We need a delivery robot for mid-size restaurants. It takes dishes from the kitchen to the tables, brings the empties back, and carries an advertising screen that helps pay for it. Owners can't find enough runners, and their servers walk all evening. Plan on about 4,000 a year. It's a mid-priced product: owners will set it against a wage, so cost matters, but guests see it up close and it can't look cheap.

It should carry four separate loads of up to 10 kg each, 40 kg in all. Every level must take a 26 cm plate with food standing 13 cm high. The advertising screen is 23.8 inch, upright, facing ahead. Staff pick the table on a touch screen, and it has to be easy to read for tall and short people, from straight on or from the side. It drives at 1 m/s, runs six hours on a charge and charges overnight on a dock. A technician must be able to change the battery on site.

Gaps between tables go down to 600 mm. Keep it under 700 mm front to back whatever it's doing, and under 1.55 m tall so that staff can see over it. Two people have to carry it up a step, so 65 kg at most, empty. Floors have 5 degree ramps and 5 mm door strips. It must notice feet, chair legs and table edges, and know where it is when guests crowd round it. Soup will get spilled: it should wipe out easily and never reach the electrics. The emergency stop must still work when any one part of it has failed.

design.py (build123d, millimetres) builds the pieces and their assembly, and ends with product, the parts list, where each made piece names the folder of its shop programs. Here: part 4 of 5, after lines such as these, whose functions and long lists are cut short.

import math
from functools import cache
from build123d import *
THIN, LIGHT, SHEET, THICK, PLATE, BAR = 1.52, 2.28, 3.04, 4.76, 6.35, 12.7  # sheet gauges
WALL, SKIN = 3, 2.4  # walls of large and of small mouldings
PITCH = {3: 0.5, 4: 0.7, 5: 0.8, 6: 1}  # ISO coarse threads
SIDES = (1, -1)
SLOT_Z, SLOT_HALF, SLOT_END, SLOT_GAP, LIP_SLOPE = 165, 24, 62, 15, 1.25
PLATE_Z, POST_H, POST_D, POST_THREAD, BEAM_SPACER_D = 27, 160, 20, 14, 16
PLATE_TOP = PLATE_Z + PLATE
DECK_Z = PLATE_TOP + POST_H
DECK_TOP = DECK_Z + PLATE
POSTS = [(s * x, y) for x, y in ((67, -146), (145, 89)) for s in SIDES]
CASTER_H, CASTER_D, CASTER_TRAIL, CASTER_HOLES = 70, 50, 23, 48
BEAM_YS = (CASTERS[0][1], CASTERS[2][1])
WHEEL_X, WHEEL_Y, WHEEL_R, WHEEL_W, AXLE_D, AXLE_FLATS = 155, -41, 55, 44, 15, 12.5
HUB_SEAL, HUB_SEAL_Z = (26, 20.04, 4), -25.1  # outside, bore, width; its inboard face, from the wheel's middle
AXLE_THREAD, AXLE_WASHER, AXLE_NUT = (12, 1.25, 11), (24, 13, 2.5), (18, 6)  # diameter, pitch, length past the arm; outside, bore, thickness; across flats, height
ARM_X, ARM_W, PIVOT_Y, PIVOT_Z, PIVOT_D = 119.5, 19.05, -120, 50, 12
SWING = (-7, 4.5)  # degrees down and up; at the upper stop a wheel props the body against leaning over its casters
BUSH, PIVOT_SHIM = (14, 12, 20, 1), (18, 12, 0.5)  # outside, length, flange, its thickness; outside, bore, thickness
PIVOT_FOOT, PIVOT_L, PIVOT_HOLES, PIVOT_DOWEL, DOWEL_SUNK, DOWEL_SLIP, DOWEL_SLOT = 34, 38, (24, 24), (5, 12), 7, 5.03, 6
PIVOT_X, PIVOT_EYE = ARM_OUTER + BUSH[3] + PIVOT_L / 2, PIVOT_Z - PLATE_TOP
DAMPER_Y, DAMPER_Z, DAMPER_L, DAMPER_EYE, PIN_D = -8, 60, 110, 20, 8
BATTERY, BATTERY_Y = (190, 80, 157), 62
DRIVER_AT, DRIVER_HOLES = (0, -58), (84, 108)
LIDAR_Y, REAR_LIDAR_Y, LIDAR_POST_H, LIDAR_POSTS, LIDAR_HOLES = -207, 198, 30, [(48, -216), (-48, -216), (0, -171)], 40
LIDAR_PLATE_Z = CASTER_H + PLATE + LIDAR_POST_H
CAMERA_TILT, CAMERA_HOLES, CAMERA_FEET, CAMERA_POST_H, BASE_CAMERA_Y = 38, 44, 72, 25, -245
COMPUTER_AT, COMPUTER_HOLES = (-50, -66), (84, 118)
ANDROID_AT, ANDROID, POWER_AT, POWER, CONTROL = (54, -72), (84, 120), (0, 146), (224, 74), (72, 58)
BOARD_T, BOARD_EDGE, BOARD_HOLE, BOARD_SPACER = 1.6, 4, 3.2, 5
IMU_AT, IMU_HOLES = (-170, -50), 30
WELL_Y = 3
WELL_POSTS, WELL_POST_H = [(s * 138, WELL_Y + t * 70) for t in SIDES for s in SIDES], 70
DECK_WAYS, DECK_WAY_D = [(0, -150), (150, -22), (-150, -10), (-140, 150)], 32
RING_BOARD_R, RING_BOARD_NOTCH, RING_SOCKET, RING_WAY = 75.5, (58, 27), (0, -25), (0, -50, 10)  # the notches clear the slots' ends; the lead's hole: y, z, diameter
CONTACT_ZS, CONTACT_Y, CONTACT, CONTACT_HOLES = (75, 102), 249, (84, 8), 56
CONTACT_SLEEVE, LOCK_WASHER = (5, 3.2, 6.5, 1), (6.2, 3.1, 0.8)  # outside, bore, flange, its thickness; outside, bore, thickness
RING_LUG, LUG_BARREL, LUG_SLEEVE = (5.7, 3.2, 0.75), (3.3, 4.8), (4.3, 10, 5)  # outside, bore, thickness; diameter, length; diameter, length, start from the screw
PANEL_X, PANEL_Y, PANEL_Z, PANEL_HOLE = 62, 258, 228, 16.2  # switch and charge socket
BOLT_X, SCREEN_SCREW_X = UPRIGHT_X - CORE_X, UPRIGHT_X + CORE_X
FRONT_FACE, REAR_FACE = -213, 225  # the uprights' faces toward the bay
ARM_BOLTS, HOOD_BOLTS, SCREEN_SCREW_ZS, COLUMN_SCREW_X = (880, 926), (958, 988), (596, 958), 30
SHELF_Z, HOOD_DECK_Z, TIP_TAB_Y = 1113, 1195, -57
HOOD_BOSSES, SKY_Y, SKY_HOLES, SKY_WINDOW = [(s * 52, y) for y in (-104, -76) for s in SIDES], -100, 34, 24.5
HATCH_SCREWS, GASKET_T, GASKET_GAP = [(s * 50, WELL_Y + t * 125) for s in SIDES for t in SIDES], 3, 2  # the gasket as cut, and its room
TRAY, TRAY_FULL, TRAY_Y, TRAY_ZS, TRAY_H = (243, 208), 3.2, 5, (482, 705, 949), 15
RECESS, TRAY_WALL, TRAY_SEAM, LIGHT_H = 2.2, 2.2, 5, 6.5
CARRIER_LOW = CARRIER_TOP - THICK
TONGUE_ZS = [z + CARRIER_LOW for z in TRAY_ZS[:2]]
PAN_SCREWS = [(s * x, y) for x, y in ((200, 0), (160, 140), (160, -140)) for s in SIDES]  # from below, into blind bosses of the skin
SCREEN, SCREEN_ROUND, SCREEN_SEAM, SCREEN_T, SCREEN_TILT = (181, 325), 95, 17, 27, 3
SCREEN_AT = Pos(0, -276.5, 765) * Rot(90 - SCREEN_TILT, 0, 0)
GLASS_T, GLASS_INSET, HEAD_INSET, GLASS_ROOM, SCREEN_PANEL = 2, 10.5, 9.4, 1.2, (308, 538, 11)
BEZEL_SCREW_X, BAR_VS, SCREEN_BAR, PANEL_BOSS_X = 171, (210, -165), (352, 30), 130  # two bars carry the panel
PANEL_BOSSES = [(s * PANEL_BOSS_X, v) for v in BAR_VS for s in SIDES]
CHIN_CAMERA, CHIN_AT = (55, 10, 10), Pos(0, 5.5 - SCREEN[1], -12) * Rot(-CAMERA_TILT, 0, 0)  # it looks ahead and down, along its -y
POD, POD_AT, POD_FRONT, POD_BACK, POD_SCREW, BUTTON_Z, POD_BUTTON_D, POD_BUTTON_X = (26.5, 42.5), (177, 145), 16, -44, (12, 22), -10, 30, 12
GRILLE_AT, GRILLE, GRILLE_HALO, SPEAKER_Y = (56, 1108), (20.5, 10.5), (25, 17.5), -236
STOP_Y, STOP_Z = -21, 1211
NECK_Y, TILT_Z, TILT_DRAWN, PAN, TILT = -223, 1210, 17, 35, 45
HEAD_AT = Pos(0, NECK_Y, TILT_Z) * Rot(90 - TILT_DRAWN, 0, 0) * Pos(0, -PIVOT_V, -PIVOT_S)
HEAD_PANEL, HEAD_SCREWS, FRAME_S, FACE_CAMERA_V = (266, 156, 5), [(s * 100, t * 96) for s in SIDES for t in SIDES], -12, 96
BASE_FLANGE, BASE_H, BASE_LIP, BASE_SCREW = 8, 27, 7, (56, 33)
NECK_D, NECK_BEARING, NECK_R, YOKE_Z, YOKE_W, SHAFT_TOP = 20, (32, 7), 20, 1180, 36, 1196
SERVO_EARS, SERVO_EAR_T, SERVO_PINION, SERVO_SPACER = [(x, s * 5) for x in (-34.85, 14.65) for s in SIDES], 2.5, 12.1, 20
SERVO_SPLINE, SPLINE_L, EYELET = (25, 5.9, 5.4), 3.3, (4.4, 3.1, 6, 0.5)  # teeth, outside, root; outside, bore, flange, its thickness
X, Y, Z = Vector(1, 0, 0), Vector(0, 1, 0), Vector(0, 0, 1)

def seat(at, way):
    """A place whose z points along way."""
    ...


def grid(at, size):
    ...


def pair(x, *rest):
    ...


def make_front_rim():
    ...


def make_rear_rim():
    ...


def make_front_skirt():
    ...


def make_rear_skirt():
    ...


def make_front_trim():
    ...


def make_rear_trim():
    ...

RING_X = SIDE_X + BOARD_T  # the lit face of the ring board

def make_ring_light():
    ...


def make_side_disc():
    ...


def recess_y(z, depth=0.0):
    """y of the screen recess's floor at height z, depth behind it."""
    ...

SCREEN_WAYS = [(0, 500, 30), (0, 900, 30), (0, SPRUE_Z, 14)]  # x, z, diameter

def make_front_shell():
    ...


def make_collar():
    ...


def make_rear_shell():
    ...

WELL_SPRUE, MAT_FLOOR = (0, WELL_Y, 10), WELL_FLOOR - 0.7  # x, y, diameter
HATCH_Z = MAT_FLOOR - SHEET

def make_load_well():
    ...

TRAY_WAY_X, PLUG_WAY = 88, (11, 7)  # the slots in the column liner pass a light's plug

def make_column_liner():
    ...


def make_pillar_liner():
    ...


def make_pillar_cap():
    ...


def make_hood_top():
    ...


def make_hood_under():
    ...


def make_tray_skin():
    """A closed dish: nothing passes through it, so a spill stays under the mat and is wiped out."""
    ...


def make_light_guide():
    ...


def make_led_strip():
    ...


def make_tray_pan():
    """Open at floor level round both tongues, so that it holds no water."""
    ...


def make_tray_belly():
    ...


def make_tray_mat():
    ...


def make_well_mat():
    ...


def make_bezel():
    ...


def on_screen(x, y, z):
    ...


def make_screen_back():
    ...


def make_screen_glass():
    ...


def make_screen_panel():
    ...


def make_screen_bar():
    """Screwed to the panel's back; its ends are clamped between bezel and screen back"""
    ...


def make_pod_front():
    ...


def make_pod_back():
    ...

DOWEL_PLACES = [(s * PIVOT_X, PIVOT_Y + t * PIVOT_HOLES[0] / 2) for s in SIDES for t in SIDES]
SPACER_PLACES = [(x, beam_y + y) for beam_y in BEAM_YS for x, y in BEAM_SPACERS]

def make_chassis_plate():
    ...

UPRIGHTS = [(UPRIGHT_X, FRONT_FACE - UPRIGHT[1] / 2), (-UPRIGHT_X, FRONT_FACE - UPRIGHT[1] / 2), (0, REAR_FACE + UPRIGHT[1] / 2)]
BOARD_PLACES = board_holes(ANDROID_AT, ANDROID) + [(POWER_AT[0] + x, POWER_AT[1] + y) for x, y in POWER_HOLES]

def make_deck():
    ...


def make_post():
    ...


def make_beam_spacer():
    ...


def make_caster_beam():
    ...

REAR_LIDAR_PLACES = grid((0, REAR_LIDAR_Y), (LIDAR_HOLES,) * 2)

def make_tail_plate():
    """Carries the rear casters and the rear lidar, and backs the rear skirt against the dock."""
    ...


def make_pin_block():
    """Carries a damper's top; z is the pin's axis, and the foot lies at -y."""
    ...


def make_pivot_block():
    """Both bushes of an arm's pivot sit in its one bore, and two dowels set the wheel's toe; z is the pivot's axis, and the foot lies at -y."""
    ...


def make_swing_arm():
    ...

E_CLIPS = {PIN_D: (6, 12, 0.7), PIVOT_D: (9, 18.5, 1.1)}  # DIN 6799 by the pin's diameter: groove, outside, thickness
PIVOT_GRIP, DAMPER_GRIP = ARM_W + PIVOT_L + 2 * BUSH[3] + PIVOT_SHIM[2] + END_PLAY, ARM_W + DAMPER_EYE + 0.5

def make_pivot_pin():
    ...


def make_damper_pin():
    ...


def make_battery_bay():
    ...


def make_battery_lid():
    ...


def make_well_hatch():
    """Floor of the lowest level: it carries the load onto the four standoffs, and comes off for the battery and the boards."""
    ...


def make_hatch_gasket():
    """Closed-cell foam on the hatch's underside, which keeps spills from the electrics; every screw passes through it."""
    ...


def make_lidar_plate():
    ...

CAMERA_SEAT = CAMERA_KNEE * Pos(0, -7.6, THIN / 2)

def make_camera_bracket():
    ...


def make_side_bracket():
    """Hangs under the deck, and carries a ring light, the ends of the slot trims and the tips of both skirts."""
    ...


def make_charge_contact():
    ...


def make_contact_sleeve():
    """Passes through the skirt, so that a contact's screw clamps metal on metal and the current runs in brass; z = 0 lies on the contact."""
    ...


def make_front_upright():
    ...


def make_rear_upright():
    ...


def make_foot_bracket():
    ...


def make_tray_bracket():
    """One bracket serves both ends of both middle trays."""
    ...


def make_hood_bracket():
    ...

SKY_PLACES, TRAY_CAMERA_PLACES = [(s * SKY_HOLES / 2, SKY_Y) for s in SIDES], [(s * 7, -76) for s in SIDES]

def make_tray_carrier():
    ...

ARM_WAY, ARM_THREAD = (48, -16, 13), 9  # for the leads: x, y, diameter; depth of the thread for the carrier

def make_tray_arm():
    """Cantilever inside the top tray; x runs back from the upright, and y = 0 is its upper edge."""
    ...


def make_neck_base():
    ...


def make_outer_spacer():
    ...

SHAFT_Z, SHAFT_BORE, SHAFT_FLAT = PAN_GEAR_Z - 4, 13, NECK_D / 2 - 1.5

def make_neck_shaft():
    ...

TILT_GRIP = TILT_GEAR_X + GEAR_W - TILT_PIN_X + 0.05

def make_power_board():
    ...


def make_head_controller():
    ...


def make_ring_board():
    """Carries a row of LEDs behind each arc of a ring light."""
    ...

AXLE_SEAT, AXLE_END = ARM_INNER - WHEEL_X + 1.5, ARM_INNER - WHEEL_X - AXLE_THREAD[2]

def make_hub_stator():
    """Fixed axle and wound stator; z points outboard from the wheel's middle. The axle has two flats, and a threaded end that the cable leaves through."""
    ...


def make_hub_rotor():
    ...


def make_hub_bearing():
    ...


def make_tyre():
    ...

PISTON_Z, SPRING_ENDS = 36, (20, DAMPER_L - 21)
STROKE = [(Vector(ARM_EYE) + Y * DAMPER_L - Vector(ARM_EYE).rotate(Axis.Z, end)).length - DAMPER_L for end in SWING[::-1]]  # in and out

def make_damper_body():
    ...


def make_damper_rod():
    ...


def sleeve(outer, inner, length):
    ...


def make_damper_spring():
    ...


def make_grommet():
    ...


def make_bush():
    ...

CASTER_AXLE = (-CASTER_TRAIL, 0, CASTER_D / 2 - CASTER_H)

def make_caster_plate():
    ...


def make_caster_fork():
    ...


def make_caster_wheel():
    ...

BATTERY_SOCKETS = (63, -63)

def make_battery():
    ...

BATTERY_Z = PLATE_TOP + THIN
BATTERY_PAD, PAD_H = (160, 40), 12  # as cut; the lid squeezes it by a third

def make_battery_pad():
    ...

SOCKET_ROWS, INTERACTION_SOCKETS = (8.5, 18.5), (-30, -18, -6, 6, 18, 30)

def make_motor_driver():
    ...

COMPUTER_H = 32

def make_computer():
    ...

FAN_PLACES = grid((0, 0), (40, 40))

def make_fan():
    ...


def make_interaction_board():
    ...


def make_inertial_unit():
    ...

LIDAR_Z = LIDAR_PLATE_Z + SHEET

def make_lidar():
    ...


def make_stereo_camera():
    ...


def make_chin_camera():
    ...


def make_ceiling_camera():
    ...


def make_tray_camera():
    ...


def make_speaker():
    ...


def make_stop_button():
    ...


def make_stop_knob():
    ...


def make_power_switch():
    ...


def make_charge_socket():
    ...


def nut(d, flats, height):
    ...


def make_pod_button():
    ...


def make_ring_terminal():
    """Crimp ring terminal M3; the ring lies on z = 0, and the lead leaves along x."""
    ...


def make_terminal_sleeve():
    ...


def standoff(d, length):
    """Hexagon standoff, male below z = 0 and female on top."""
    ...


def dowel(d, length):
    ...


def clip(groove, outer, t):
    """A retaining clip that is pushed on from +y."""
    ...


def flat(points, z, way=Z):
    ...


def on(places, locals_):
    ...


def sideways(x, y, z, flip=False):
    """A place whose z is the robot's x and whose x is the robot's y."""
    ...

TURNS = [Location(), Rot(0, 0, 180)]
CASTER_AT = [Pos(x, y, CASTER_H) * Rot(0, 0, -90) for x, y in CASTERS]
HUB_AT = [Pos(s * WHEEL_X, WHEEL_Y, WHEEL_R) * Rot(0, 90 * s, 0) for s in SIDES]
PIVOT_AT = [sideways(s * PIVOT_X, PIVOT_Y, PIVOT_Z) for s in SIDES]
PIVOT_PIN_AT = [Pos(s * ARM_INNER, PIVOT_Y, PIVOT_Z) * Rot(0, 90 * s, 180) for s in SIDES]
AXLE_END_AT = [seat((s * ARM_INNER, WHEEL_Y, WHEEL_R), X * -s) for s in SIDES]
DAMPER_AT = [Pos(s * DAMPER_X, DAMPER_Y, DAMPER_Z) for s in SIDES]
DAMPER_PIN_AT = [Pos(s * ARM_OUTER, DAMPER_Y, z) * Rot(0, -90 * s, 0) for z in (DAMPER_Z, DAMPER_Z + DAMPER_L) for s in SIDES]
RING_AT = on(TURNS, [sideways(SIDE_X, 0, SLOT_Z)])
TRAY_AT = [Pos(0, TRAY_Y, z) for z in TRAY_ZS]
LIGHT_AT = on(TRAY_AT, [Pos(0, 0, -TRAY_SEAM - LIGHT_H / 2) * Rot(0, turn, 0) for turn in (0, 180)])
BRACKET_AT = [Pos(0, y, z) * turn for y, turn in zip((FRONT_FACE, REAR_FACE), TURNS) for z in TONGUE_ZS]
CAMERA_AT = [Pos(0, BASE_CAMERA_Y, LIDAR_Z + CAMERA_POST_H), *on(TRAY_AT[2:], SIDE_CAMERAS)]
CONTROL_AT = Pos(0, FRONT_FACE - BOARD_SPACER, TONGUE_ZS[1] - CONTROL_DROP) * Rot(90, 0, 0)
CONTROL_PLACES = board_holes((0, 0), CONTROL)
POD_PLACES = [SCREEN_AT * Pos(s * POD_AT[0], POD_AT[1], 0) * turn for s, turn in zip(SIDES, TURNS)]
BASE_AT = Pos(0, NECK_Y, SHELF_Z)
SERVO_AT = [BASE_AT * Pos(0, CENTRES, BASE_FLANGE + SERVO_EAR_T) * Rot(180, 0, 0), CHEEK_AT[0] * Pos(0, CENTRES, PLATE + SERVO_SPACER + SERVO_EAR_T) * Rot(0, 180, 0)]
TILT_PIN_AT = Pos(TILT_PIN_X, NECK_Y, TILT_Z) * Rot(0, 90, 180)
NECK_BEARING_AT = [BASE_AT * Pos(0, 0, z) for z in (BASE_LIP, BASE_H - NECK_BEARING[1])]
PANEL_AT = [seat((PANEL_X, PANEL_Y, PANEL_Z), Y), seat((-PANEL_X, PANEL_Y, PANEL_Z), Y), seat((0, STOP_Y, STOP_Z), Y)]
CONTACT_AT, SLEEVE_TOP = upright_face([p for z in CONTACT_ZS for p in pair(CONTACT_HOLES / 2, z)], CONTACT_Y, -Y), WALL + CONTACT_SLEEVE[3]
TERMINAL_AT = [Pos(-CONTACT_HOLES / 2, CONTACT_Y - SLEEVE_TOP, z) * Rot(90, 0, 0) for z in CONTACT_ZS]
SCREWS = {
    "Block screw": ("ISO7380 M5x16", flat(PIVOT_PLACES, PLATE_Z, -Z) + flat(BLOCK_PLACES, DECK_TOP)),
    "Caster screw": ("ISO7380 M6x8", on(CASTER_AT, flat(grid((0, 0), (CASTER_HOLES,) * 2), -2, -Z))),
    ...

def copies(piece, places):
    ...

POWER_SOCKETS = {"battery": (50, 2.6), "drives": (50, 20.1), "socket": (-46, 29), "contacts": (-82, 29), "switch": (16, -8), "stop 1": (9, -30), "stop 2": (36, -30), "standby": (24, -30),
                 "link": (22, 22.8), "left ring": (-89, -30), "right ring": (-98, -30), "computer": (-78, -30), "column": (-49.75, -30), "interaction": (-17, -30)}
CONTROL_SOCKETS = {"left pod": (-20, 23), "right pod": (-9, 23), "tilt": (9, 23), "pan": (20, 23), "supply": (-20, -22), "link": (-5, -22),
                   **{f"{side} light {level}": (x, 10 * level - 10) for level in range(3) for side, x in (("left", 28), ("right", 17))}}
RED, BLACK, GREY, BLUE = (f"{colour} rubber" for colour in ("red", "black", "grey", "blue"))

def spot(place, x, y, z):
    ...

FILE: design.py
def cable(d, finish, *corners):
    """A cable laid from corner to corner and bent round each; a body's name stands before the corners that it carries."""
    body, bodies, points = "frame", [], []
    for corner in corners:
        if isinstance(corner, str):
            body = corner
        else:
            bodies.append(body)
            points.append(Vector(*corner))
    legs = [b - a for a, b in zip(points, points[1:])]
    way = [(bodies[0], points[0], legs[0])]
    for body, p, a, b in zip(bodies[1:], points[1:], legs, legs[1:]):
        cut = min(max(4 * d * math.tan(math.radians(a.get_angle(b)) / 2), d), a.length * (0.9 if a is legs[0] else 0.47), b.length * (0.9 if b is legs[-1] else 0.47))
        way += [(body, p - a.normalized() * cut, a), (body, p + b.normalized() * cut, b)]
    way.append((bodies[-1], points[-1], legs[-1]))
    return {"d": d, "finish": finish, "through": [[body, [round(v, 2) for v in p], [round(v, 3) for v in heading.normalized()]] for body, p, heading in way]}


def from_power(socket, z, aside=0.0):
    x, y = POWER_AT[0] + POWER_SOCKETS[socket][0] + aside, POWER_AT[1] + POWER_SOCKETS[socket][1]
    return [(x, y, DECK_TOP + BOARD_SPACER + BOARD_T), (x, y, z)]


def past_battery(socket, x, y, z, aside=0.0):
    """From the power board round the battery's way out: across to the lane at x, and along it to y."""
    return [*from_power(socket, z, aside), (x, BATTERY_Y + BATTERY[1] / 2 + 12, z), (x, y, z)]


def from_control(socket, up):
    """Forward out of a socket of the head controller, and then up or down the column."""
    u, v = CONTROL_SOCKETS[socket]
    return [spot(CONTROL_AT, u, v + rise, BOARD_T + out) for rise, out in ((0, 6), (0, 21), (up, 21))]


def from_case(at, holes, z, x, side, lead, row):
    """Out of a socket in the front (-1) or rear (1) face of a cased unit that stands at height z."""
    return [(at[0] + x, at[1] + side * (holes[1] / 2 + 1 + out), z + SOCKET_ROWS[row]) for out in (0, lead)]


def from_computer(x, side, lead=24, row=0):
    return from_case(COMPUTER_AT, COMPUTER_HOLES, DECK_TOP, x, side, lead, row)


def from_driver(x, lead, row=0):
    return from_case(DRIVER_AT, DRIVER_HOLES, PLATE_TOP, x, -1, lead, row)


def from_interaction(x, side, z):
    """Up from a plug in the interaction board's front (-1) or rear (1) row."""
    y = ANDROID_AT[1] + side * 51
    return [(ANDROID_AT[0] + x, y, DECK_TOP + BOARD_SPACER + 10 + 2 * side), (ANDROID_AT[0] + x, y, z)]


def riser(x, y, z):
    """From over the deck into the column, and up its lane at x, y."""
    return [(x, -172, 262), (x, y, 288), (x, y, z)]


def behind_screen(x, z):
    """Forward through a way in the front shell, to the room behind the panel."""
    return spot(SCREEN_AT, x, on_screen(x, recess_y(z, -8), z).Y, -21)


def tray_light(level, side):
    """From the column to the near end of a tray's LED strip."""
    tray, z, socket = TRAY_AT[level], CARRIER_LOW - 2, f"{'left' if side > 0 else 'right'} light {level}"
    end = [spot(tray, side * x, y, z + rise) for x, y, rise in ((140, -116, 0), (206, -104, 0), (227.4, -104, 1))]
    if level == 2:
        x, way_y, way_z = side * 3 - 3, FRONT_FACE + ARM_WAY[0], TRAY_ZS[2] + CARRIER_LOW + ARM_WAY[1]
        return [*from_control(socket, 60), (x, -222, 860), (x, -222, ARM_BOLTS[1] - 1), (x, way_y + 2, way_z + 2), (side * 90, way_y + 2, way_z + 2), *end]
    x, low = side * (TRAY_WAY_X + 14), TONGUE_ZS[level] - 2
    return [*from_control(socket, -40), (side * 40, -241, 534 + 42 * level), (x, -241, 520 + 58 * level), (x, -228, low), (x, -165, low), *end]


def harness():
    power, data = ((x, BATTERY_Y + 31, BATTERY_Z + BATTERY[2] + 8) for x in BATTERY_SOCKETS)
    head_way = lambda x: [(x, NECK_Y, SHAFT_Z - 20), "neck", (x, NECK_Y - 1, SHAFT_TOP - 1), (x, NECK_Y - 13, TILT_Z + 2), "head"]
    hood_way = lambda x, y: [(x, y, 1060), (0.72 * x, y, 1096), (0.72 * x, -184, 1098), (0.72 * x, -166, 1117)]
    tail_x, tail_y = DECK_WAYS[3]
    screen, link, tray_camera, head, *speakers = INTERACTION_SOCKETS
    cables = [
        *(cable(4.5, colour, (power[0] + 4 * s, *power[1:]), (power[0] + 4 * s, power[1], 240), *from_power("battery", 240, 2.5 * s)[::-1]) for s, colour in zip(SIDES, (RED, BLACK))),
        cable(2.5, BLUE, data, (*data[:2], 230), (-58, 34, 230), *from_computer(-24, 1, 18, 1)[::-1]),
        cable(8, RED, *past_battery("drives", 123, -150, 250), (6, -152, 250), *from_driver(8, 38)[::-1]),
        cable(3, RED, *past_battery("standby", 116, -144, 240), (2, -141, 240), *from_driver(-8, 28, 1)[::-1]),
        cable(3, BLUE, *from_computer(24, -1, 25), (-7, -151, DECK_TOP + SOCKET_ROWS[0]), *from_driver(-8, 38)[::-1]),
        cable(2.5, BLUE, *past_battery("link", 112, 15, 236), (-4, 15, 236), *from_computer(24, 1, 21, 1)[::-1]),
        cable(4, RED, *past_battery("computer", -122, 13, 240), (-42, 14, 240), *from_computer(8, 1, 20)[::-1]),
        cable(4, RED, *past_battery("interaction", 122, -21, 240), *from_interaction(-18, 1, 240)[::-1]),
        cable(4, BLUE, *from_computer(24, 1, 20), (30, 14, 246), *from_interaction(18, 1, 246)[::-1]),
        cable(4.5, RED, *past_battery("column", -122, -130, 256), *riser(-20, -226, 480), *from_control("supply", -60)[::-1]),
        cable(3, BLUE, *from_interaction(link, -1, 236), *riser(-13, -220, 500), *from_control("link", -40)[::-1]),
        cable(3, BLACK, *from_power("switch", 242), (116, 190, 242), (116, 232, PANEL_Z), (PANEL_X + 6, PANEL_Y - 17, PANEL_Z)),
        cable(4.5, RED, *from_power("socket", 244), (-120, 180, 244), (-120, 230, PANEL_Z), (-PANEL_X - 6, PANEL_Y - 17, PANEL_Z)),
        *(cable(3, colour, *from_power("contacts", 234, 2.5 * s), (tail_x - 3, tail_y + 3 * s, 234), (tail_x - 3, tail_y + 3 * s, 130), (-48, 200 + 4 * s, 122), (-40, 230, 118 + 2 * s), (34 + 4 * s, 230, 118 + 2 * s),
                (34 + 4 * s, 230, z), spot(lug, 40, 0, LUG_BARREL[0] / 2), spot(lug, LUG_SLEEVE[2] + LUG_BARREL[1] - 0.8, 0, LUG_BARREL[0] / 2))
          for s, z, lug, colour in zip(SIDES, CONTACT_ZS, TERMINAL_AT, (BLACK, RED))),
        cable(3.5, GREY, *from_computer(-8, 1, 18), (-121, 12, 218), (-121, 110, 226), (tail_x + 5, tail_y, 226), (tail_x + 5, tail_y, 150), (-60, 140, 126), (-3, 138, 126), (-3, REAR_LIDAR_Y - 28, 126)),
        cable(2.5, GREY, *from_computer(-24, 1, 20), (-140, 0, 228), (*IMU_AT, 228), (*IMU_AT, DECK_TOP + 10)),
        cable(2, RED, *from_computer(-8, 1, 14, 1), (-58, 8, 238), (-58, COMPUTER_AT[1] + 25, 238)),
        cable(3.5, GREY, *from_computer(8, -1, 28), (-30, -158, 234), (-3, -158, 234), (-3, -158, 126), (-3, LIDAR_Y + 28, 126)),
        cable(3, GREY, *from_computer(8, -1, 20, 1), (-26, -145, 240), (-3, -143, 240), (-3, -143, 130), (66, -180, 126), (60, -250, 126), spot(CAMERA_AT[0] * CAMERA_SEAT, 48, 0, 5),
              spot(CAMERA_AT[0] * CAMERA_SEAT, 30, 0, 5)),
        cable(4.5, GREY, *from_interaction(screen, -1, 244), *riser(6, -221, SCREEN_WAYS[0][1] - 4), behind_screen(6, SCREEN_WAYS[0][1] + 6), spot(SCREEN_AT, 6, -60, -21), spot(SCREEN_AT, 6, 25, -16.5)),
        cable(3, GREY, *from_computer(-8, -1, 16), *riser(-6, -221, SCREEN_WAYS[0][1] + 4), behind_screen(-6, SCREEN_WAYS[0][1] - 4), spot(SCREEN_AT * CHIN_AT, -6, CHIN_CAMERA[1], 0)),
        *(cable(3, RED, *past_battery(socket, s * 122, -130, z), *riser(s * x, -215, 1000), *hood_way(s * x, -215), (s * 34, -160, 1150), (s * 34, -126, 1208), (s * 34, -76, 1208),
                (s * 3.5, -76, STOP_Z + 3.5), (s * 3.5, STOP_Y - 36, STOP_Z + 3.5)) for socket, s, x, z in (("stop 1", -1, 38.5, 250), ("stop 2", 1, 43, 256))),
        cable(3, GREY, *from_computer(-8, -1, 20, 1), *riser(-43, -215, 1000), *hood_way(-43, -215), (-30, -160, 1150), (-10, -134, 1205), (-10, SKY_Y - 14, 1205)),
        cable(3, GREY, *from_interaction(tray_camera, -1, 238), *riser(-43, -220, 1000), *hood_way(-48, -220)[1:], (-30, -140, 1140), (0, -104, 1186), (0, -82, 1188)),
        cable(4, GREY, *from_interaction(head, -1, 250), *riser(43, -221, 980), *head_way(1.6), spot(HEAD_AT, 2, -44, -30), spot(HEAD_AT, 4, -4, -28), spot(HEAD_AT, 30, 20, -24), spot(HEAD_AT, 42, 32, -GLASS_T - HEAD_PANEL[2])),
        cable(2.5, BLACK, *from_control("tilt", 40), (8, -227, 740), (14, -227, 1000), *head_way(-2.2), spot(HEAD_AT, -3, -62, -32), spot(HEAD_AT, 0, -96, -26), spot(SERVO_AT[1], 24, 0, -22),
              spot(SERVO_AT[1], 10.1, 0, -22)),
        cable(2, GREY, "head", spot(HEAD_AT, 0, FACE_CAMERA_V - 3, -GLASS_T - 5), spot(HEAD_AT, 0, FACE_CAMERA_V - 10, -10), spot(HEAD_AT, 0, 66, -10), spot(HEAD_AT, 0, 58, -GLASS_T - HEAD_PANEL[2])),
        cable(2.5, BLACK, *from_control("pan", 40), (30, -222, 760), *hood_way(36, -220), (26, -167, 1146), (26, -190, 1146), spot(SERVO_AT[0], 10.1, 0, -22.5)),
        *(cable(2.5, BLACK, *tray_light(level, s)) for level in range(3) for s in SIDES)]
    for k, (s, side) in enumerate(zip(SIDES, ("left", "right"))):
        (x, y), camera = DECK_WAYS[1 + k], CAMERA_AT[1 + k]
        way_y, way_z, ring_z = FRONT_FACE + ARM_WAY[0] - 1.5, TRAY_ZS[2] + CARRIER_LOW + ARM_WAY[1] - 1.5, SLOT_Z + RING_WAY[1]
        cables += [
            cable(5, BLACK, *from_driver(24 * s, 26), (s * 66, -136, 52), (s * 66, WHEEL_Y, WHEEL_R), f"{side} arm", (s * 92, WHEEL_Y, WHEEL_R), spot(HUB_AT[k], 0, 0, -4)),
            cable(2.5, BLACK, *past_battery(f"{side} ring", s * 127, 30, 234), (x, y, 234), (x, y, 140), (s * 190, 0, 134), (s * 204, 0, ring_z), (s * (RING_X + 3), 0, ring_z), (s * (RING_X + 3), 0, SLOT_Z + RING_SOCKET[1] - 5)),
            cable(2.5, BLACK, *from_interaction(speakers[k], -1, 232), *riser(47.5 * s, -215, 1030), (s * 48, -216, 1085), (s * GRILLE_AT[0], -217, GRILLE_AT[1] - 12), (s * GRILLE_AT[0], -227, GRILLE_AT[1] - 7.5)),
            cable(2.5, BLACK, *from_control(f"{side} pod", 40), (s * 5, -218, 800), (s * 5, -218, SCREEN_WAYS[1][1]), behind_screen(s * 5, SCREEN_WAYS[1][1]), spot(SCREEN_AT, s * 150, POD_AT[1], -19.5),
                  spot(SCREEN_AT, s * (POD_AT[0] + 14), POD_AT[1], -19.5)),
            cable(3, GREY, *from_computer(-24, -1, 26, k), *riser(43 * s, -227, 850), (s * 4, -227, ARM_BOLTS[1] - 7), (s * 4, way_y, way_z), (s * 110, way_y, way_z), (s * 128, -90, 924),
                  spot(camera, 0, 34, -5), spot(camera, 0, 12, 5.5), spot(camera * CAMERA_SEAT, 0, 6, 7))]
    return cables


# ---------------------------------------------------------------- Lists

def named(name, *numbers):
    """Copies by their numbers; without numbers, all the screws of that name."""
    return [f"{name}-{k}" for k in numbers or range(1, len(SCREWS[name][1]) + 1)]


def span(name, first, last):
    return named(name, *range(first, last + 1))


def put(what, *moves):
    """A step of assembly; the moves lead from the copies' place outward."""
    what, moves = [what] if isinstance(what, str) else what, [Vector(move) for move in moves]
    if len(moves) > 1:
        return {"put": what, "path": [[round(v, 3) for v in move] for move in moves]}
    return {"put": what, **({"from": [round(v, 5) for v in moves[0].normalized()], "travel": round(moves[0].length, 1)} if moves else {})}


def axis_of(place, local=Z):
    return Vector(spot(place, *local)) - place.position


def screwed(name, *numbers):
    """Steps that drive screws in, each along its own axis."""
    kind, places = SCREWS[name]
    ways = {}
    for k in numbers or range(1, len(places) + 1):
        ways.setdefault(tuple(round(v, 5) for v in axis_of(places[k - 1])), []).append(f"{name}-{k}")
    return [put(names, Vector(way) * (float(kind.split("x")[-1]) + 4)) for way, names in ways.items()]


def group(name, steps, *moves):
    return [{"group": name, "steps": steps}, put(f"@{name}", *moves)]

def camera_steps(k):
    """A stereo camera on its bracket."""
    return [put(f"Camera bracket-{k}"), put(f"Stereo camera-{k}", axis_of(CAMERA_AT[k - 1] * CAMERA_SEAT) * 30), *screwed("Camera screw", 2 * k - 1, 2 * k)]


def caster_steps(k):
    return [put([f"Caster {part}-{k}" for part in ("plate", "fork", "wheel")], Z * -30), *screwed("Caster screw", *range(4 * k - 3, 4 * k + 1))]


def servo(k):
    return [f"Servo case-{k}", f"Servo output-{k}", *span("Servo eyelet", 4 * k - 3, 4 * k)]


def chassis_order():
    steps = [put("Chassis plate-1")]
    for k, s in enumerate(SIDES, 1):
        out = X * s
        pivot = [put(f"Pivot block-{k}"), put(named("Pivot dowel", 2 * k - 1, 2 * k), Z * -15), put(f"Bush-{2 * k - 1}", X * 20), put(f"Bush-{2 * k}", X * -20)]
        steps += group(f"drive {k}", [
            put(f"Swing arm-{k}"), put(f"Pivot pin-{k}", out * -80), put([f"Damper {part}-{k}" for part in ("body", "rod", "spring")], out * -40), put(f"Damper pin-{k}", out * 50),
            put(f"E-clip-{k}", Y * 30), put([f"Hub stator-{k}", f"Hub rotor-{k}", f"Hub seal-{k}", f"Tyre-{k}", *named("Hub bearing", 2 * k - 1, 2 * k)], out * 50), put(f"Axle washer-{k}", out * -30),
            put(f"Axle nut-{k}", out * -30), *group(f"pivot {k}", pivot, out * 70), put(f"Pivot shim-{k}", out * 15), put(f"Pivot clip-{k}", Y * -30)], Z * 200)
    steps += [*screwed("Block screw", *range(1, 9)), put(span("Beam spacer", 1, 8), Z * 160), *group("front casters", [put("Caster beam-1"), *caster_steps(1), *caster_steps(2)], Z * 200),
              *group("rear casters", [put("Lidar-2"), put(span("Rear lidar standoff", 1, 4), Z * -15), put("Tail plate-1", Z * -20), *screwed("Rear lidar screw"),
                                      *caster_steps(3), *caster_steps(4)], Z * 200),
              *screwed("Beam screw"), put("Battery bay-1", Z * 160), *screwed("Bay screw"), put("Motor driver-1", Z * 160), *screwed("Case screw", 1, 2, 3, 4),
              put(span("Post", 1, 4), Z * 160), *screwed("Post screw", 1, 2, 3, 4), put(span("Lidar standoff", 1, 3), Z * 130),
              *group("lidar", [put("Lidar plate-1"), put("Lidar-1", Z * 30), *screwed("Lidar screw"), put(named("Camera standoff", 1, 2), Z * 90),
                               *group("base camera", camera_steps(1), Z * 70), *screwed("Camera foot screw", 1, 2)], Z * 110), *screwed("Lidar plate screw"),
              *group("deck", [put("Deck-1"), put(span("Grommet", 1, 4), Z * 20), put(named("Pin block", 1, 2), Z * -30), *screwed("Block screw", 9, 10, 11, 12),
                              put(named("Foot bracket", 1, 2), Z * 30), *screwed("Foot screw"), put([*named("Front upright", 1, 2), "Rear upright-1"], Z * 80), *screwed("Upright screw"),
                              *screwed("Front bolt", 1, 2, 3, 4), *screwed("Rear bolt", 1, 2, 3, 4)], Z * 80), *screwed("Post screw", 5, 6, 7, 8)]
    for k, s in enumerate(SIDES, 1):
        steps += [put(f"Damper pin-{k + 2}", X * s * 150), put(f"E-clip-{k + 2}", Y * 40, X * s * 180),
                  *group(f"ring {k}", [put(f"Side bracket-{k}"), put(f"Ring board-{k}", X * s * 20), put(f"Ring light-{k}", X * s * 30), put(f"Side disc-{k}", X * s * 30),
                                       *screwed("Disc screw", *range(3 * k - 2, 3 * k + 1))], X * s * 60)]
    return steps + [*screwed("Side bracket screw"), put("Battery-1", Z * 200), *group("battery lid", [put("Battery lid-1"), put("Battery pad-1", Z * -20)], Z * 40), *screwed("Lid screw"),
                    put("Navigation computer-1", Z * 60), *screwed("Case screw", 5, 6, 7, 8), put("Fan-1", Z * 40), *screwed("Fan screw"), put("Inertial unit-1", Z * 40),
                    *screwed("Inertial unit screw"), put(span("Board spacer", 1, 10), Z * 40), put(["Interaction board-1", "Power board-1"], Z * 60), *screwed("Board screw", *range(1, 11))]


def head_steps():
    face = axis_of(HEAD_AT)
    cheeks = [step for k, s in zip((1, 2), SIDES) for step in group(f"cheek {k}", [
        put(f"Cheek-{k}"), put([f"Tilt bearing outer-{k}", f"Tilt bearing inner-{k}"], X * 20)], X * s * 80)]
    return [put("Neck shaft-1"), put("Neck cover-1", Z * 70), put("Yoke-1", Z * 30), *screwed("Shaft set screw"), *cheeks, put("Tilt pin-1", X * -90),
            put("Tilt stop pin-1", X * -70), put("Tilt gear-1", X * 30), put("E-clip-5", Y * 40), *screwed("Gear set screw", 3, 4), *screwed("Pin set screw"),
            put(span("Servo standoff", 1, 4), X * 40), *group("tilt servo", [put(servo(2)), put("Pinion-2", X * -20), *screwed("Pinion screw", 2)], X * 40), *screwed("Tilt servo screw"),
            put("Head back-1", face * -120), put("Head frame-1", face * 40), *screwed("Cheek screw"),
            *group("face", [put("Head rim-1"), put("Head glass-1", face * 20), put(["Head panel-1", "Face camera-1"], face * -40)], face * 40), *screwed("Head screw")]


def frame_order():
    """Sensor arm, neck and head are built on the bench, and go on as one while the column is still open for their plugs."""
    drive = [put("Neck base-1"), put(named("Pan stop pin", 1, 2), Z * -20), put(["Neck bearing outer-1", "Neck bearing inner-1"], Z * 30), put("Outer spacer-1", Z * 30),
             put(["Neck bearing outer-2", "Neck bearing inner-2"], Z * 30), put(servo(1), Z * 40), *screwed("Pan servo screw")]
    top = [put("Hood bracket-1"), *group("pan drive", drive, Z * 130), *screwed("Neck base screw"), put("Ceiling camera-1", Z * 40), put("Tray camera-1", Z * -20, Y * 80),
           *screwed("Hood camera screw"), put("Hood top-1", Z * 200), *screwed("Hood top screw"), *group("head", head_steps(), Z * 150), put("Pan gear-1", Z * -190), put("Shaft clip-1", Y * -60),
           *screwed("Gear set screw", 1, 2), put("Neck grommet-1", Z * -170), put("Pinion-1", Z * -170), *screwed("Pinion screw", 1)]
    return [put(span("Well standoff", 1, 4), Z * 100), put("Load well-1", Z * 800), *group("hatch", [put("Well hatch-1"), put("Hatch gasket-1", Z * -20)], Z * 60), *screwed("Well screw"),
            *screwed("Hatch screw"), put(named("Tray bracket", 1, 2), Z * 40, Y * 80), put(named("Tray bracket", 3, 4), Z * 40, Y * -80), *screwed("Rear bolt", *range(5, 13)),
            put(span("Board spacer", 11, 14), Y * -40), put("Head controller-1", Y * -40), *screwed("Board screw", 11, 12, 13, 14), *screwed("Front bolt", *range(5, 13)),
            *group("top", top, Y * 6, Z * 120), *screwed("Front bolt", *range(13, 17))]


def light_steps(tray):
    return [step for j, s in zip((2 * tray - 1, 2 * tray), SIDES) for step in group(f"light {j}", [put(f"Light guide-{j}"), put(f"LED strip-{j}", X * -s * 30)], Z * 30)]


def cover_order():
    steps = [put("Pillar cap-1", Y * 40), *screwed("Cap screw"),
             *group("rear shell", [put("Rear shell-1"), put(["Power switch-1", "Charge socket-1"], Y * 40), put(named("Panel nut", 1, 2), Y * -40)], Y * 320),
             put("Column liner-1", Y * 70, X * 500), *screwed("Column screw"), put("Pillar liner-1", Y * -70, X * 500), *screwed("Pillar screw")]
    for k in (1, 2):
        steps += [put(f"Tray carrier-{k}", Z * 30, X * 520), *screwed("Tray screw", *range(4 * k - 3, 4 * k + 1)), put(f"Tray skin-{k}", Z * 30, X * 520),
                  *group(f"pan {k}", [put(f"Tray pan-{k}"), *light_steps(k)], Z * -30, X * 520), *screwed("Pan screw", *range(6 * k - 5, 6 * k + 1))]
    steps += [*group("top tray", [put("Tray carrier-3"), put(named("Tray arm", 1, 2), Z * -30), *screwed("Top tray screw")], Y * 20, X * 520), *screwed("Arm bolt")]
    return steps + [put("Front shell-1", Y * -320), *screwed("Shell screw"), *screwed("Well end screw"), *screwed("Lug screw"), put("Front trim-1", Y * -260), put("Rear trim-1", Y * 260), *screwed("Trim screw"),
                    *group("front skirt", [put("Front skirt-1"), put("Front rim-1", Z * -50), *screwed("Skirt screw", 1, 2), *screwed("Wing screw", 1, 2)], Y * -320),
                    *group("rear skirt", [put("Rear skirt-1"), put(named("Charge contact", 1, 2), Y * 20), put(span("Contact sleeve", 1, 4), Y * -25), *screwed("Contact screw"),
                                          *(put([f"Ring terminal-{k}", f"Terminal sleeve-{k}"], Y * -25) for k in (1, 2)), put(named("Terminal washer", 1, 2), Y * -25), *screwed("Terminal screw"),
                                          put("Rear rim-1", Z * -50), *screwed("Skirt screw", 3, 4), *screwed("Wing screw", 3, 4)], Y * 320), *screwed("Rim screw"), *screwed("Seam screw")]


def screen_order():
    """The top tray's cameras, skin and belly follow the pods, so that a straight driver reaches the pods' screws."""
    lean = axis_of(SCREEN_AT)
    screen = [put("Bezel-1"), put("Chin camera-1", lean * -30), put(["Screen glass-1", "Screen panel-1"], lean * 30), put(named("Screen bar", 1, 2), lean * -20), *screwed("Panel screw")]
    pods = [step for k, s in zip((1, 2), SIDES) for step in (*group(f"pod {k}", [put(f"Pod front-{k}"), put(f"Pod button-{k}", X * s * 30)], lean * 60), put(f"Pod back-{k}", lean * -30, X * s * 60))]
    cameras = [step for c in (2, 3) for step in (*group(f"side camera {c}", camera_steps(c), Z * -30), *screwed("Camera foot screw", 2 * c - 1, 2 * c))]
    return [*group("hood", [put("Hood under-1"), put(["Stop button-1", "Stop knob-1"], Y * 50), put("Panel nut-3", Y * -60)], Y * 450), *screwed("Hood under screw"),
            *group("collar", [put("Collar-1"), put(named("Speaker", 1, 2), Y * 40)], Y * -100), *screwed("Collar screw"),
            put("Screen back-1", lean * 60), *screwed("Lower screen screw"), *screwed("Upper screen screw"), *group("screen", screen, lean * 60), *screwed("Bezel screw"), *pods, *screwed("Pod screw"),
            put(span("Camera standoff", 3, 6), Z * -30), *cameras, put("Tray skin-3", Z * 30, Y * 20, X * 520), *group("belly", [put("Tray belly-1"), *light_steps(3)], Z * -110, Y * 20, X * 520),
            put(span("Belly screw", 1, len(PAN_SCREWS)), Z * -70),
            put("Well mat-1", Z * 90, X * 450), put(span("Tray mat", 1, 3), Z * 20, X * 520)]


WHITE, DARK, MID = "#f2f3f5 paint", "#38383b plastic", "#8c8d90 plastic"
STEEL, SOFT_ALLOY, ALLOY, SECTION = "mild steel S235", "aluminium 5052-H32", "aluminium 6061-T6", "aluminium 6063-T6"
WIRE, STAINLESS_BAR = "stainless steel 304", "stainless steel 303"
MADE = {
    (STEEL, "#26272a paint"): ["Chassis plate", "Deck", "Caster beam", "Tail plate"],
    (STEEL, "zinc steel"): ["Screen bar", "Battery bay", "Battery lid", "Side bracket", "Foot bracket", "Tray bracket", "Hood bracket"],
    (WIRE, "stainless steel"): ["Pivot pin", "Damper pin", "Tilt pin"],
    (STAINLESS_BAR, "stainless steel"): ["Neck shaft"],
    (SOFT_ALLOY, "aluminium"): ["Swing arm", "Lidar plate", "Camera bracket", "Well hatch", "Tray carrier", "Tray arm", "Head frame", "Cheek"],
    (ALLOY, "aluminium"): ["Post", "Beam spacer", "Neck base", "Outer spacer"],
    (SECTION, "black anodised aluminium"): ["Yoke"],
    (SECTION, "aluminium"): ["Pivot block", "Pin block", "Front upright", "Rear upright"],
    ("brass C260", "nickel"): ["Charge contact"],
    ("brass C360", "nickel"): ["Contact sleeve"],
    ("ABS", WHITE): ["Front shell", "Rear shell", "Front skirt", "Rear skirt", "Rear trim", "Side disc", "Collar", "Bezel", "Screen back", "Pod front", "Pod back", "Head rim"],
    ("ABS", MID): ["Front trim", "Front rim", "Rear rim"],
    ("ABS", DARK): ["Load well", "Column liner", "Pillar liner", "Pillar cap", "Tray skin", "Tray pan", "Tray belly", "Hood top", "Hood under", "Head back"],
    ("ABS", "#141416 plastic"): ["Neck cover"],
    ("PC", "#35aef0 plastic"): ["Ring light"],
    ("PC", "#4fdcf7 plastic"): ["Light guide"],
    ("sintered steel", "steel"): ["Pan gear", "Tilt gear"],
    ("PA6-GF30", "black plastic"): ["Pinion"],
    ("silicone", "#48484b rubber"): ["Tray mat", "Well mat"],
    ("foam", "black rubber"): ["Battery pad", "Hatch gasket"],
    ("FR4", "green plastic"): ["Power board", "Head controller"],
    ("FR4", "white plastic"): ["Ring board"]}


def unit(name, grams, finish, material="ABS", threads=()):
    return {"bought": name, "grams": grams, "finish": finish, "material": material, **({"threads": list(threads)} if threads else {})}


def thread(d, start, length, male=False, pitch=None):
    return {"male": male, "d": d, "pitch": pitch or PITCH[d], "from": list(start), "to": [start[0], start[1], start[2] + length]}


def standoff_unit(d, length, grams):
    return unit(f"male-female hexagon standoff M{d} x {length}, brass", grams, "brass", "brass C360", [thread(d, (0, 0, 0), -d - 1.5, True), thread(d, (0, 0, length), -10)])


def bought_units():
    black, glass, steel, zinc = "#141416 plastic", "#0b0b0d paint", "steel C45", "zinc steel"
    hub, caster = "brushless hub motor 110 x 44, 24 V 150 W, with shaft seal, Hall sensors and 4096-count encoder", "swivel castor, top plate 60 x 60, 50 x 20 rubber, 40 kg"
    damper, servo = "coil-over damper, 110 between eyes, 22.5 stroke, 1.6 N/mm, 70 N at ride height", "hobby servo standard 60 g, digital, 270 deg, 5 V 1.8 A, 2 N m"
    screen, stop = "23.8 inch 1080p LCD with bonded cover glass, 12 V 22 W", "emergency stop button 16 mm, latching, 2 NC, 30 V 5 A"
    panel, lug = [thread(16, (0, 0, 0), -11, True, 1)], "crimp ring terminal M3, red, 0.5-1.5 mm2"
    return {
        "Hub stator": unit(hub, 860, "steel", steel, [thread(AXLE_THREAD[0], (0, 0, AXLE_SEAT), AXLE_END - AXLE_SEAT, True, AXLE_THREAD[1])]), "Hub rotor": unit(hub, 950, "#2a2a2c paint", "aluminium A380"), "Tyre": unit(hub, 160, BLACK, "rubber"), "Hub bearing": unit(hub, 45, "steel", steel), "Hub seal": unit(hub, 2, BLACK, "rubber"),
        "Caster plate": unit(caster, 86, zinc, STEEL), "Caster fork": unit(caster, 93, "blackened steel", STEEL), "Caster wheel": unit(caster, 33, "#4a4a4d rubber", "PP"),
        "Damper body": unit(damper, 36, "#1c1c1e paint", ALLOY), "Damper rod": unit(damper, 42, "chrome", steel), "Damper spring": unit(damper, 25, "red paint", "spring steel"),
        "Axle washer": {"bought": "ISO7089 M12"}, "Axle nut": {"bought": "ISO4035 M12x1.25"}, "Pivot dowel": {"bought": "ISO2338 5x12"}, "Pivot clip": {"bought": "DIN6799 9"}, "E-clip": {"bought": "DIN6799 6"},
        "Bush": unit("flanged plain bush 12 x 14 x 12, flange 20, plastic", 0.9, "grey plastic", "acetal (POM)"), "Pivot shim": unit("shim ring 12 x 18 x 0.5, steel, DIN 988", 0.55, "steel", steel),
        "Grommet": unit("rubber grommet for a 32 mm hole, 32 x 26, 6.4 mm panel", 4, BLACK, "rubber EPDM"), "Neck grommet": unit("rubber cable sleeve for a 13 mm bore", 0.4, BLACK, "rubber EPDM"),
        "Battery": unit("lithium-ion battery pack 7S8P, 25.9 V 28 Ah, with protection board, thermistor and data port", 3650, "#2456a8 plastic"),
        "Motor driver": unit("dual brushless servo driver, 24 V 2 x 15 A, CAN, with stop input, standby supply and short-circuit braking", 420, "#1c1c1e paint", ALLOY),
        "Navigation computer": unit("embedded Linux computer, 12 V 20 W", 620, "aluminium", ALLOY, [thread(3, (x, y, COMPUTER_H), -6) for x, y in FAN_PLACES]),
        "Fan": unit("fan 50 x 12, 12 V 1 W", 20, black), "Interaction board": unit("Android board with Wi-Fi and audio amplifier, 12 V 10 W", 130, "green plastic", "FR4"),
        "Board spacer": unit("round spacer M3 x 5, bore 3.2, outside 6, nylon", 0.1, "white plastic", "PA6"), "Servo standoff": standoff_unit(3, SERVO_SPACER, 4),
        "Inertial unit": unit("six-axis inertial sensor, USB 5 V", 15, "#1c1c1e paint", ALLOY),
        "Lidar standoff": standoff_unit(4, LIDAR_POST_H, 9), "Rear lidar standoff": standoff_unit(3, LIDAR_POST_H, 6), "Camera standoff": standoff_unit(3, CAMERA_POST_H, 5), "Well standoff": standoff_unit(4, WELL_POST_H, 24),
        "Lidar": unit("2D lidar, 25 m, 12 V 2.5 W", 190, black, threads=[thread(3, (x, y, 0), 7) for x, y in grid((0, 0), (LIDAR_HOLES,) * 2)]),
        "Stereo camera": unit("stereo depth camera, 1.5 m, USB 5 V", 22, black, threads=[thread(3, (x, y, 0), 6) for x, y in pair(CAMERA_HOLES / 2, 0)]),
        "Chin camera": unit("slim stereo depth camera, 1.5 m, USB 5 V", 16, black), "Face camera": unit("colour camera module, USB 5 V", 3, black),
        "Ceiling camera": unit("infrared ceiling camera, USB 5 V", 45, black, threads=[thread(3, (x, 0, 0), 7) for x, _ in SKY_PLACES]),
        "Tray camera": unit("tray camera, USB 5 V", 14, black, threads=[thread(3, (x, y, HOOD_DECK_Z), -7) for x, y in TRAY_CAMERA_PLACES]),
        "LED strip": unit("addressable LED strip 5 mm with plug lead, 5 V 1 W", 4, "white plastic", "PET"),
        "Power switch": unit("latching push switch 16 mm, 36 V 10 A", 18, "stainless steel", "stainless steel 304", panel), "Charge socket": unit("circular connector GX16, 2 poles, 7 A", 14, "nickel", "zinc", panel),
        "Stop button": unit(stop, 14, black, "PA6", panel), "Stop knob": unit(stop, 4, "#d8261c plastic", "PA6"),
        "Ring terminal": unit(lug, 0.42, "tin", "copper, tinned"), "Terminal sleeve": unit(lug, 0.08, "red plastic", "pvc"),
        "Terminal washer": unit("spring lock washer M3, DIN 127 B, 3.1 x 6.2 x 0.8", 0.11, zinc, "spring steel"),
        "Panel nut": unit("panel nut M16 x 1", 3, "nickel", "brass C360", [thread(16, (0, 0, 0), 3, pitch=1)]),
        "Screen glass": unit(screen, 1030, glass, "glass"), "Screen panel": unit(screen, 2100, zinc, STEEL, [thread(4, (x, y, THIN - SCREEN_SEAM), 6) for x, y in PANEL_BOSSES]),
        "Head glass": unit("touch cover glass for an 11.6 inch display", 310, glass, "glass"), "Head panel": unit("11.6 inch 1080p LCD with touch controller, 12 V 5 W", 260, zinc, STEEL),
        "Pod button": unit("capacitive touch button 30 mm with socket, 5 V", 9, "#f2f3f5 plastic"), "Speaker": unit("oval speaker 46 x 26, 4 ohm 3 W", 14, black),
        "Neck bearing outer": {"bought": "BEARING 6804"}, "Neck bearing inner": {"bought": "BEARING 6804"}, "Tilt bearing outer": {"bought": "BEARING 688"}, "Tilt bearing inner": {"bought": "BEARING 688"},
        "Shaft clip": unit("crescent retaining clip for a 20 mm shaft, groove 19 x 1.3", 1.2, "blackened steel", "spring steel"),
        "Servo case": unit(servo, 58, black, "PA6"), "Servo eyelet": unit(servo, 0.25, "brass", "brass C260"), "Servo output": unit(servo, 1, "steel", steel, [thread(3, (0, 0, SERVO_PINION + SPLINE_L), -4.8)]),
        "Pan stop pin": unit("hardened dowel pin 4 m6 x 12, steel, ISO 8734", 1.18, "ground steel", "hardened steel, 60 HRC"), "Tilt stop pin": {"bought": "ISO2338 5x50"},
        **{name: {"bought": kind} for name, (kind, _) in SCREWS.items()},
        "Well screw": unit("countersunk sealing screw M4 x 16 with an O-ring under its head, stainless", 1.9, "stainless steel", WIRE, [thread(4, (0, 0, -2.5), -13.5, True)]),
        "Pan screw": unit("countersunk tapping screw ISO 7050 ST2.9 x 9.5", 0.45, "blackened steel", steel, [thread(2.9, (0, 0, -1.3), -8.2, True, -1.1)]),
        **dict.fromkeys(("Well end screw", "Hatch screw"), unit("countersunk tapping screw ISO 7050 ST2.9 x 13", 0.6, "blackened steel", steel, [thread(2.9, (0, 0, -1.3), -11.7, True, -1.1)]))}


def hinge(name, on_body, at, axis, **more):
    return {"name": name, "type": "hinge", "on": on_body, "moves": name, "at": list(at), "axis": list(axis), **more}


def running_gear():
    """Bodies, joints, stops, loops and springs of the two sprung arms and the four casters."""
    bodies, joints, stops, loops, springs = {}, [], [], [], []
    for k, (s, side) in enumerate(zip(SIDES, ("left", "right")), 1):
        arm, wheel, damper, piston = (f"{side} {word}" for word in ("arm", "wheel", "damper", "damper rod"))
        low = DAMPER_AT[k - 1].position
        bodies |= {arm: [f"{name}-{k}" for name in ("Swing arm", "Pivot pin", "Pivot shim", "Pivot clip", "Damper pin", "E-clip", "Hub stator", "Axle washer", "Axle nut")],
                   wheel: [f"Hub rotor-{k}", f"Hub seal-{k}", f"Tyre-{k}", *named("Hub bearing", 2 * k - 1, 2 * k)], damper: [f"Damper body-{k}"], piston: [f"Damper rod-{k}"]}
        joints += [hinge(arm, "frame", (s * PIVOT_X, PIVOT_Y, PIVOT_Z), X, range=list(SWING)), hinge(wheel, arm, (s * WHEEL_X, WHEEL_Y, WHEEL_R), X), hinge(damper, arm, low, X),
                   {"name": piston, "type": "slide", "on": damper, "moves": piston, "at": list(low + Z * PISTON_Z), "axis": [0, 0, 1], "range": STROKE}]
        stops += [{"joint": arm, "at": end, "between": [f"Damper rod-{k}", f"Damper body-{k}"]} for end in SWING]
        loops.append({"between": [piston, "frame"], "at": list(low + Z * DAMPER_L), "axis": [1, 0, 0]})
        springs.append({"copy": f"Damper spring-{k}", "from": [damper, list(low + Z * SPRING_ENDS[0])], "to": [piston, list(low + Z * SPRING_ENDS[1])]})
    for k, at in enumerate(CASTER_AT, 1):
        bodies |= {f"caster {k}": [f"Caster fork-{k}"], f"caster wheel {k}": [f"Caster wheel-{k}"]}
        joints += [hinge(f"caster {k}", "frame", at.position, Z), hinge(f"caster wheel {k}", f"caster {k}", spot(at, *CASTER_AXLE), X)]
    return bodies, joints, stops, loops, springs


if __name__ == "__main__":
    assembly = Compound(children=[
        Pos(0, 0, PLATE_Z) * make_chassis_plate(),  # Chassis plate-1
        Pos(0, 0, DECK_Z) * make_deck(),  # Deck-1
        *copies(make_grommet(), flat(DECK_WAYS, DECK_Z)),  # Grommet
        *copies(make_post(), flat(POSTS, PLATE_TOP)),  # Post
        *copies(make_beam_spacer(), flat(SPACER_PLACES, PLATE_TOP)),  # Beam spacer
        Pos(0, BEAM_YS[0], CASTER_H) * make_caster_beam(),  # Caster beam-1
        Pos(0, BEAM_YS[1], CASTER_H) * make_tail_plate(),  # Tail plate-1
        *copies(make_caster_plate(), CASTER_AT),  # Caster plate
        *copies(make_caster_fork(), CASTER_AT),  # Caster fork
        *copies(make_caster_wheel(), CASTER_AT),  # Caster wheel
        *copies(make_pivot_block(), PIVOT_AT),  # Pivot block
        *copies(dowel(*PIVOT_DOWEL), flat(DOWEL_PLACES, PLATE_TOP + DOWEL_SUNK, -Z)),  # Pivot dowel
        *copies(make_bush(), [seat((s * PIVOT_X + t * PIVOT_L / 2, PIVOT_Y, PIVOT_Z), X * t) for s in SIDES for t in SIDES]),  # Bush
        *copies(make_swing_arm(), [sideways(s * ARM_X, PIVOT_Y, PIVOT_Z) for s in SIDES]),  # Swing arm
        *copies(make_pivot_pin(), PIVOT_PIN_AT),  # Pivot pin
        *copies(sleeve(*PIVOT_SHIM), on(PIVOT_PIN_AT, [Pos(0, 0, PIVOT_GRIP - PIVOT_SHIM[2])])),  # Pivot shim
        *copies(clip(*E_CLIPS[PIVOT_D]), on(PIVOT_PIN_AT, [Pos(0, 0, PIVOT_GRIP)])),  # Pivot clip
        *copies(make_pin_block(), [sideways(s * ARM_X, DAMPER_Y, DAMPER_Z + DAMPER_L, True) for s in SIDES]),  # Pin block
        *copies(make_damper_pin(), DAMPER_PIN_AT),  # Damper pin
        *copies(clip(*E_CLIPS[PIN_D]), on(DAMPER_PIN_AT, [Pos(0, 0, DAMPER_GRIP)]) + [TILT_PIN_AT * Pos(0, 0, TILT_GRIP) * Rot(0, 0, 180)]),  # E-clip
        *copies(make_damper_body(), DAMPER_AT),  # Damper body
        *copies(make_damper_rod(), DAMPER_AT),  # Damper rod
        *copies(make_damper_spring(), on(DAMPER_AT, [Pos(0, 0, SPRING_ENDS[0])])),  # Damper spring
        *copies(make_hub_stator(), HUB_AT),  # Hub stator
        *copies(make_hub_rotor(), HUB_AT),  # Hub rotor
        *copies(make_hub_bearing(), on(HUB_AT, [Pos(0, 0, -21), Pos(0, 0, 8)])),  # Hub bearing
        *copies(sleeve(*HUB_SEAL), on(HUB_AT, [Pos(0, 0, HUB_SEAL_Z)])),  # Hub seal
        *copies(make_tyre(), HUB_AT),  # Tyre
        *copies(sleeve(*AXLE_WASHER), AXLE_END_AT),  # Axle washer
        *copies(nut(AXLE_THREAD[0], *AXLE_NUT), on(AXLE_END_AT, [Pos(0, 0, AXLE_WASHER[2])])),  # Axle nut
        Pos(0, BATTERY_Y, PLATE_TOP) * make_battery_bay(),  # Battery bay-1
        Pos(0, BATTERY_Y, BATTERY_Z) * make_battery(),  # Battery-1
        Pos(0, BATTERY_Y, DECK_TOP - PAD_H) * make_battery_pad(),  # Battery pad-1
        Pos(0, BATTERY_Y, DECK_TOP) * make_battery_lid(),  # Battery lid-1
        Pos(*DRIVER_AT, PLATE_TOP) * make_motor_driver(),  # Motor driver-1
        Pos(*COMPUTER_AT, DECK_TOP) * make_computer(),  # Navigation computer-1
        Pos(*COMPUTER_AT, DECK_TOP + COMPUTER_H) * make_fan(),  # Fan-1
        Pos(*ANDROID_AT, DECK_TOP + BOARD_SPACER) * make_interaction_board(),  # Interaction board-1
        Pos(*POWER_AT, DECK_TOP + BOARD_SPACER) * make_power_board(),  # Power board-1
        CONTROL_AT * make_head_controller(),  # Head controller-1
        *copies(sleeve(6, 3.2, BOARD_SPACER), flat(BOARD_PLACES, DECK_TOP) + on([CONTROL_AT], flat(CONTROL_PLACES, -BOARD_SPACER))),  # Board spacer
        Pos(*IMU_AT, DECK_TOP) * make_inertial_unit(),  # Inertial unit-1
        *copies(standoff(4, LIDAR_POST_H), flat(LIDAR_POSTS, CASTER_H + PLATE)),  # Lidar standoff
        Pos(0, 0, LIDAR_PLATE_Z) * make_lidar_plate(),  # Lidar plate-1
        *copies(make_lidar(), [Pos(0, LIDAR_Y, LIDAR_Z), Pos(0, REAR_LIDAR_Y, LIDAR_PLATE_Z)]),  # Lidar
        *copies(standoff(3, LIDAR_POST_H), flat(REAR_LIDAR_PLACES, LIDAR_PLATE_Z, -Z)),  # Rear lidar standoff
        *copies(standoff(3, CAMERA_POST_H), on(CAMERA_AT, flat(pair(CAMERA_FEET / 2, 0), -CAMERA_POST_H))),  # Camera standoff
        *copies(make_camera_bracket(), CAMERA_AT),  # Camera bracket
        *copies(make_stereo_camera(), on(CAMERA_AT, [CAMERA_SEAT])),  # Stereo camera
        *copies(make_side_bracket(), TURNS),  # Side bracket
        *copies(make_ring_board(), RING_AT),  # Ring board
        *copies(make_ring_light(), TURNS),  # Ring light
        *copies(make_side_disc(), TURNS),  # Side disc
        Location() * make_front_trim(),  # Front trim-1
        Location() * make_rear_trim(),  # Rear trim-1
        Location() * make_front_rim(),  # Front rim-1
        Location() * make_rear_rim(),  # Rear rim-1
        Location() * make_front_skirt(),  # Front skirt-1
        Location() * make_rear_skirt(),  # Rear skirt-1
        *copies(make_charge_contact(), [Pos(0, CONTACT_Y, z) * Rot(-90, 0, 0) for z in CONTACT_ZS]),  # Charge contact
        *copies(make_contact_sleeve(), CONTACT_AT),  # Contact sleeve
        *copies(make_ring_terminal(), TERMINAL_AT),  # Ring terminal
        *copies(make_terminal_sleeve(), TERMINAL_AT),  # Terminal sleeve
        *copies(sleeve(*LOCK_WASHER), on(TERMINAL_AT, [Pos(0, 0, RING_LUG[2])])),  # Terminal washer
        *copies(make_front_upright(), [Pos(x, y, DECK_TOP) * turn for (x, y), turn in zip(UPRIGHTS, TURNS)]),  # Front upright
        Pos(*UPRIGHTS[2], DECK_TOP) * make_rear_upright(),  # Rear upright-1
        *copies(make_foot_bracket(), [Pos(0, y, DECK_TOP) * turn for y, turn in zip((FRONT_FACE, REAR_FACE), TURNS)]),  # Foot bracket
        *copies(make_tray_bracket(), BRACKET_AT),  # Tray bracket
        *copies(standoff(4, WELL_POST_H), flat(WELL_POSTS, DECK_TOP)),  # Well standoff
        Location() * make_load_well(),  # Load well-1
        Pos(0, WELL_Y, HATCH_Z) * make_well_hatch(),  # Well hatch-1
        Pos(0, WELL_Y, HATCH_Z - GASKET_T) * make_hatch_gasket(),  # Hatch gasket-1
        Pos(0, WELL_Y, MAT_FLOOR) * make_well_mat(),  # Well mat-1
        Location() * make_front_shell(),  # Front shell-1
        Location() * make_rear_shell(),  # Rear shell-1
        PANEL_AT[0] * make_power_switch(),  # Power switch-1
        PANEL_AT[1] * make_charge_socket(),  # Charge socket-1
        PANEL_AT[2] * make_stop_button(),  # Stop button-1
        PANEL_AT[2] * make_stop_knob(),  # Stop knob-1
        *copies(nut(16, 19, 3), on(PANEL_AT, [Pos(0, 0, -SKIN - 3)])),  # Panel nut
        Location() * make_column_liner(),  # Column liner-1
        Location() * make_pillar_liner(),  # Pillar liner-1
        Location() * make_pillar_cap(),  # Pillar cap-1
        *copies(make_tray_skin(), TRAY_AT),  # Tray skin
        *copies(make_tray_carrier(), on(TRAY_AT, [Pos(0, 0, CARRIER_LOW)])),  # Tray carrier
        *copies(make_tray_pan(), TRAY_AT[:2]),  # Tray pan
        TRAY_AT[2] * make_tray_belly(),  # Tray belly-1

        *copies(make_tray_arm(), [sideways(s * BOLT_X, FRONT_FACE, TRAY_ZS[2] + CARRIER_LOW) for s in SIDES]),  # Tray arm
        *copies(make_light_guide(), LIGHT_AT),  # Light guide
        *copies(make_led_strip(), LIGHT_AT),  # LED strip
        *copies(make_tray_mat(), on(TRAY_AT, [Pos(0, 0, -RECESS)])),  # Tray mat
        SCREEN_AT * make_screen_back(),  # Screen back-1
        SCREEN_AT * make_bezel(),  # Bezel-1
        SCREEN_AT * make_screen_glass(),  # Screen glass-1
        SCREEN_AT * make_screen_panel(),  # Screen panel-1
        *copies(make_screen_bar(), [SCREEN_AT * Pos(0, v, -SCREEN_SEAM) for v in BAR_VS]),  # Screen bar
        SCREEN_AT * CHIN_AT * make_chin_camera(),  # Chin camera-1
        *copies(make_pod_front(), POD_PLACES),  # Pod front
        *copies(make_pod_back(), POD_PLACES),  # Pod back
        *copies(make_pod_button(), on(POD_PLACES, [Pos(0, 0, BUTTON_Z) * Rot(0, 90, 0)])),  # Pod button
        Location() * make_collar(),  # Collar-1
        *copies(make_speaker(), [Pos(s * GRILLE_AT[0], SPEAKER_Y, GRILLE_AT[1]) * Rot(90, 0, 0) for s in SIDES]),  # Speaker
        Location() * make_hood_bracket(),  # Hood bracket-1
        Location() * make_hood_top(),  # Hood top-1
        Location() * make_hood_under(),  # Hood under-1
        Pos(0, SKY_Y, HOOD_DECK_Z + THICK) * make_ceiling_camera(),  # Ceiling camera-1
        Location() * make_tray_camera(),  # Tray camera-1
        BASE_AT * make_neck_base(),  # Neck base-1
        *copies(sleeve(NECK_BEARING[0], 24, NECK_BEARING[1]), NECK_BEARING_AT),  # Neck bearing outer
        *copies(sleeve(23.8, NECK_D, NECK_BEARING[1]), NECK_BEARING_AT),  # Neck bearing inner
        BASE_AT * Pos(0, 0, BASE_LIP + NECK_BEARING[1]) * make_outer_spacer(),  # Outer spacer-1
        Pos(0, NECK_Y, SHAFT_Z) * make_neck_shaft(),  # Neck shaft-1
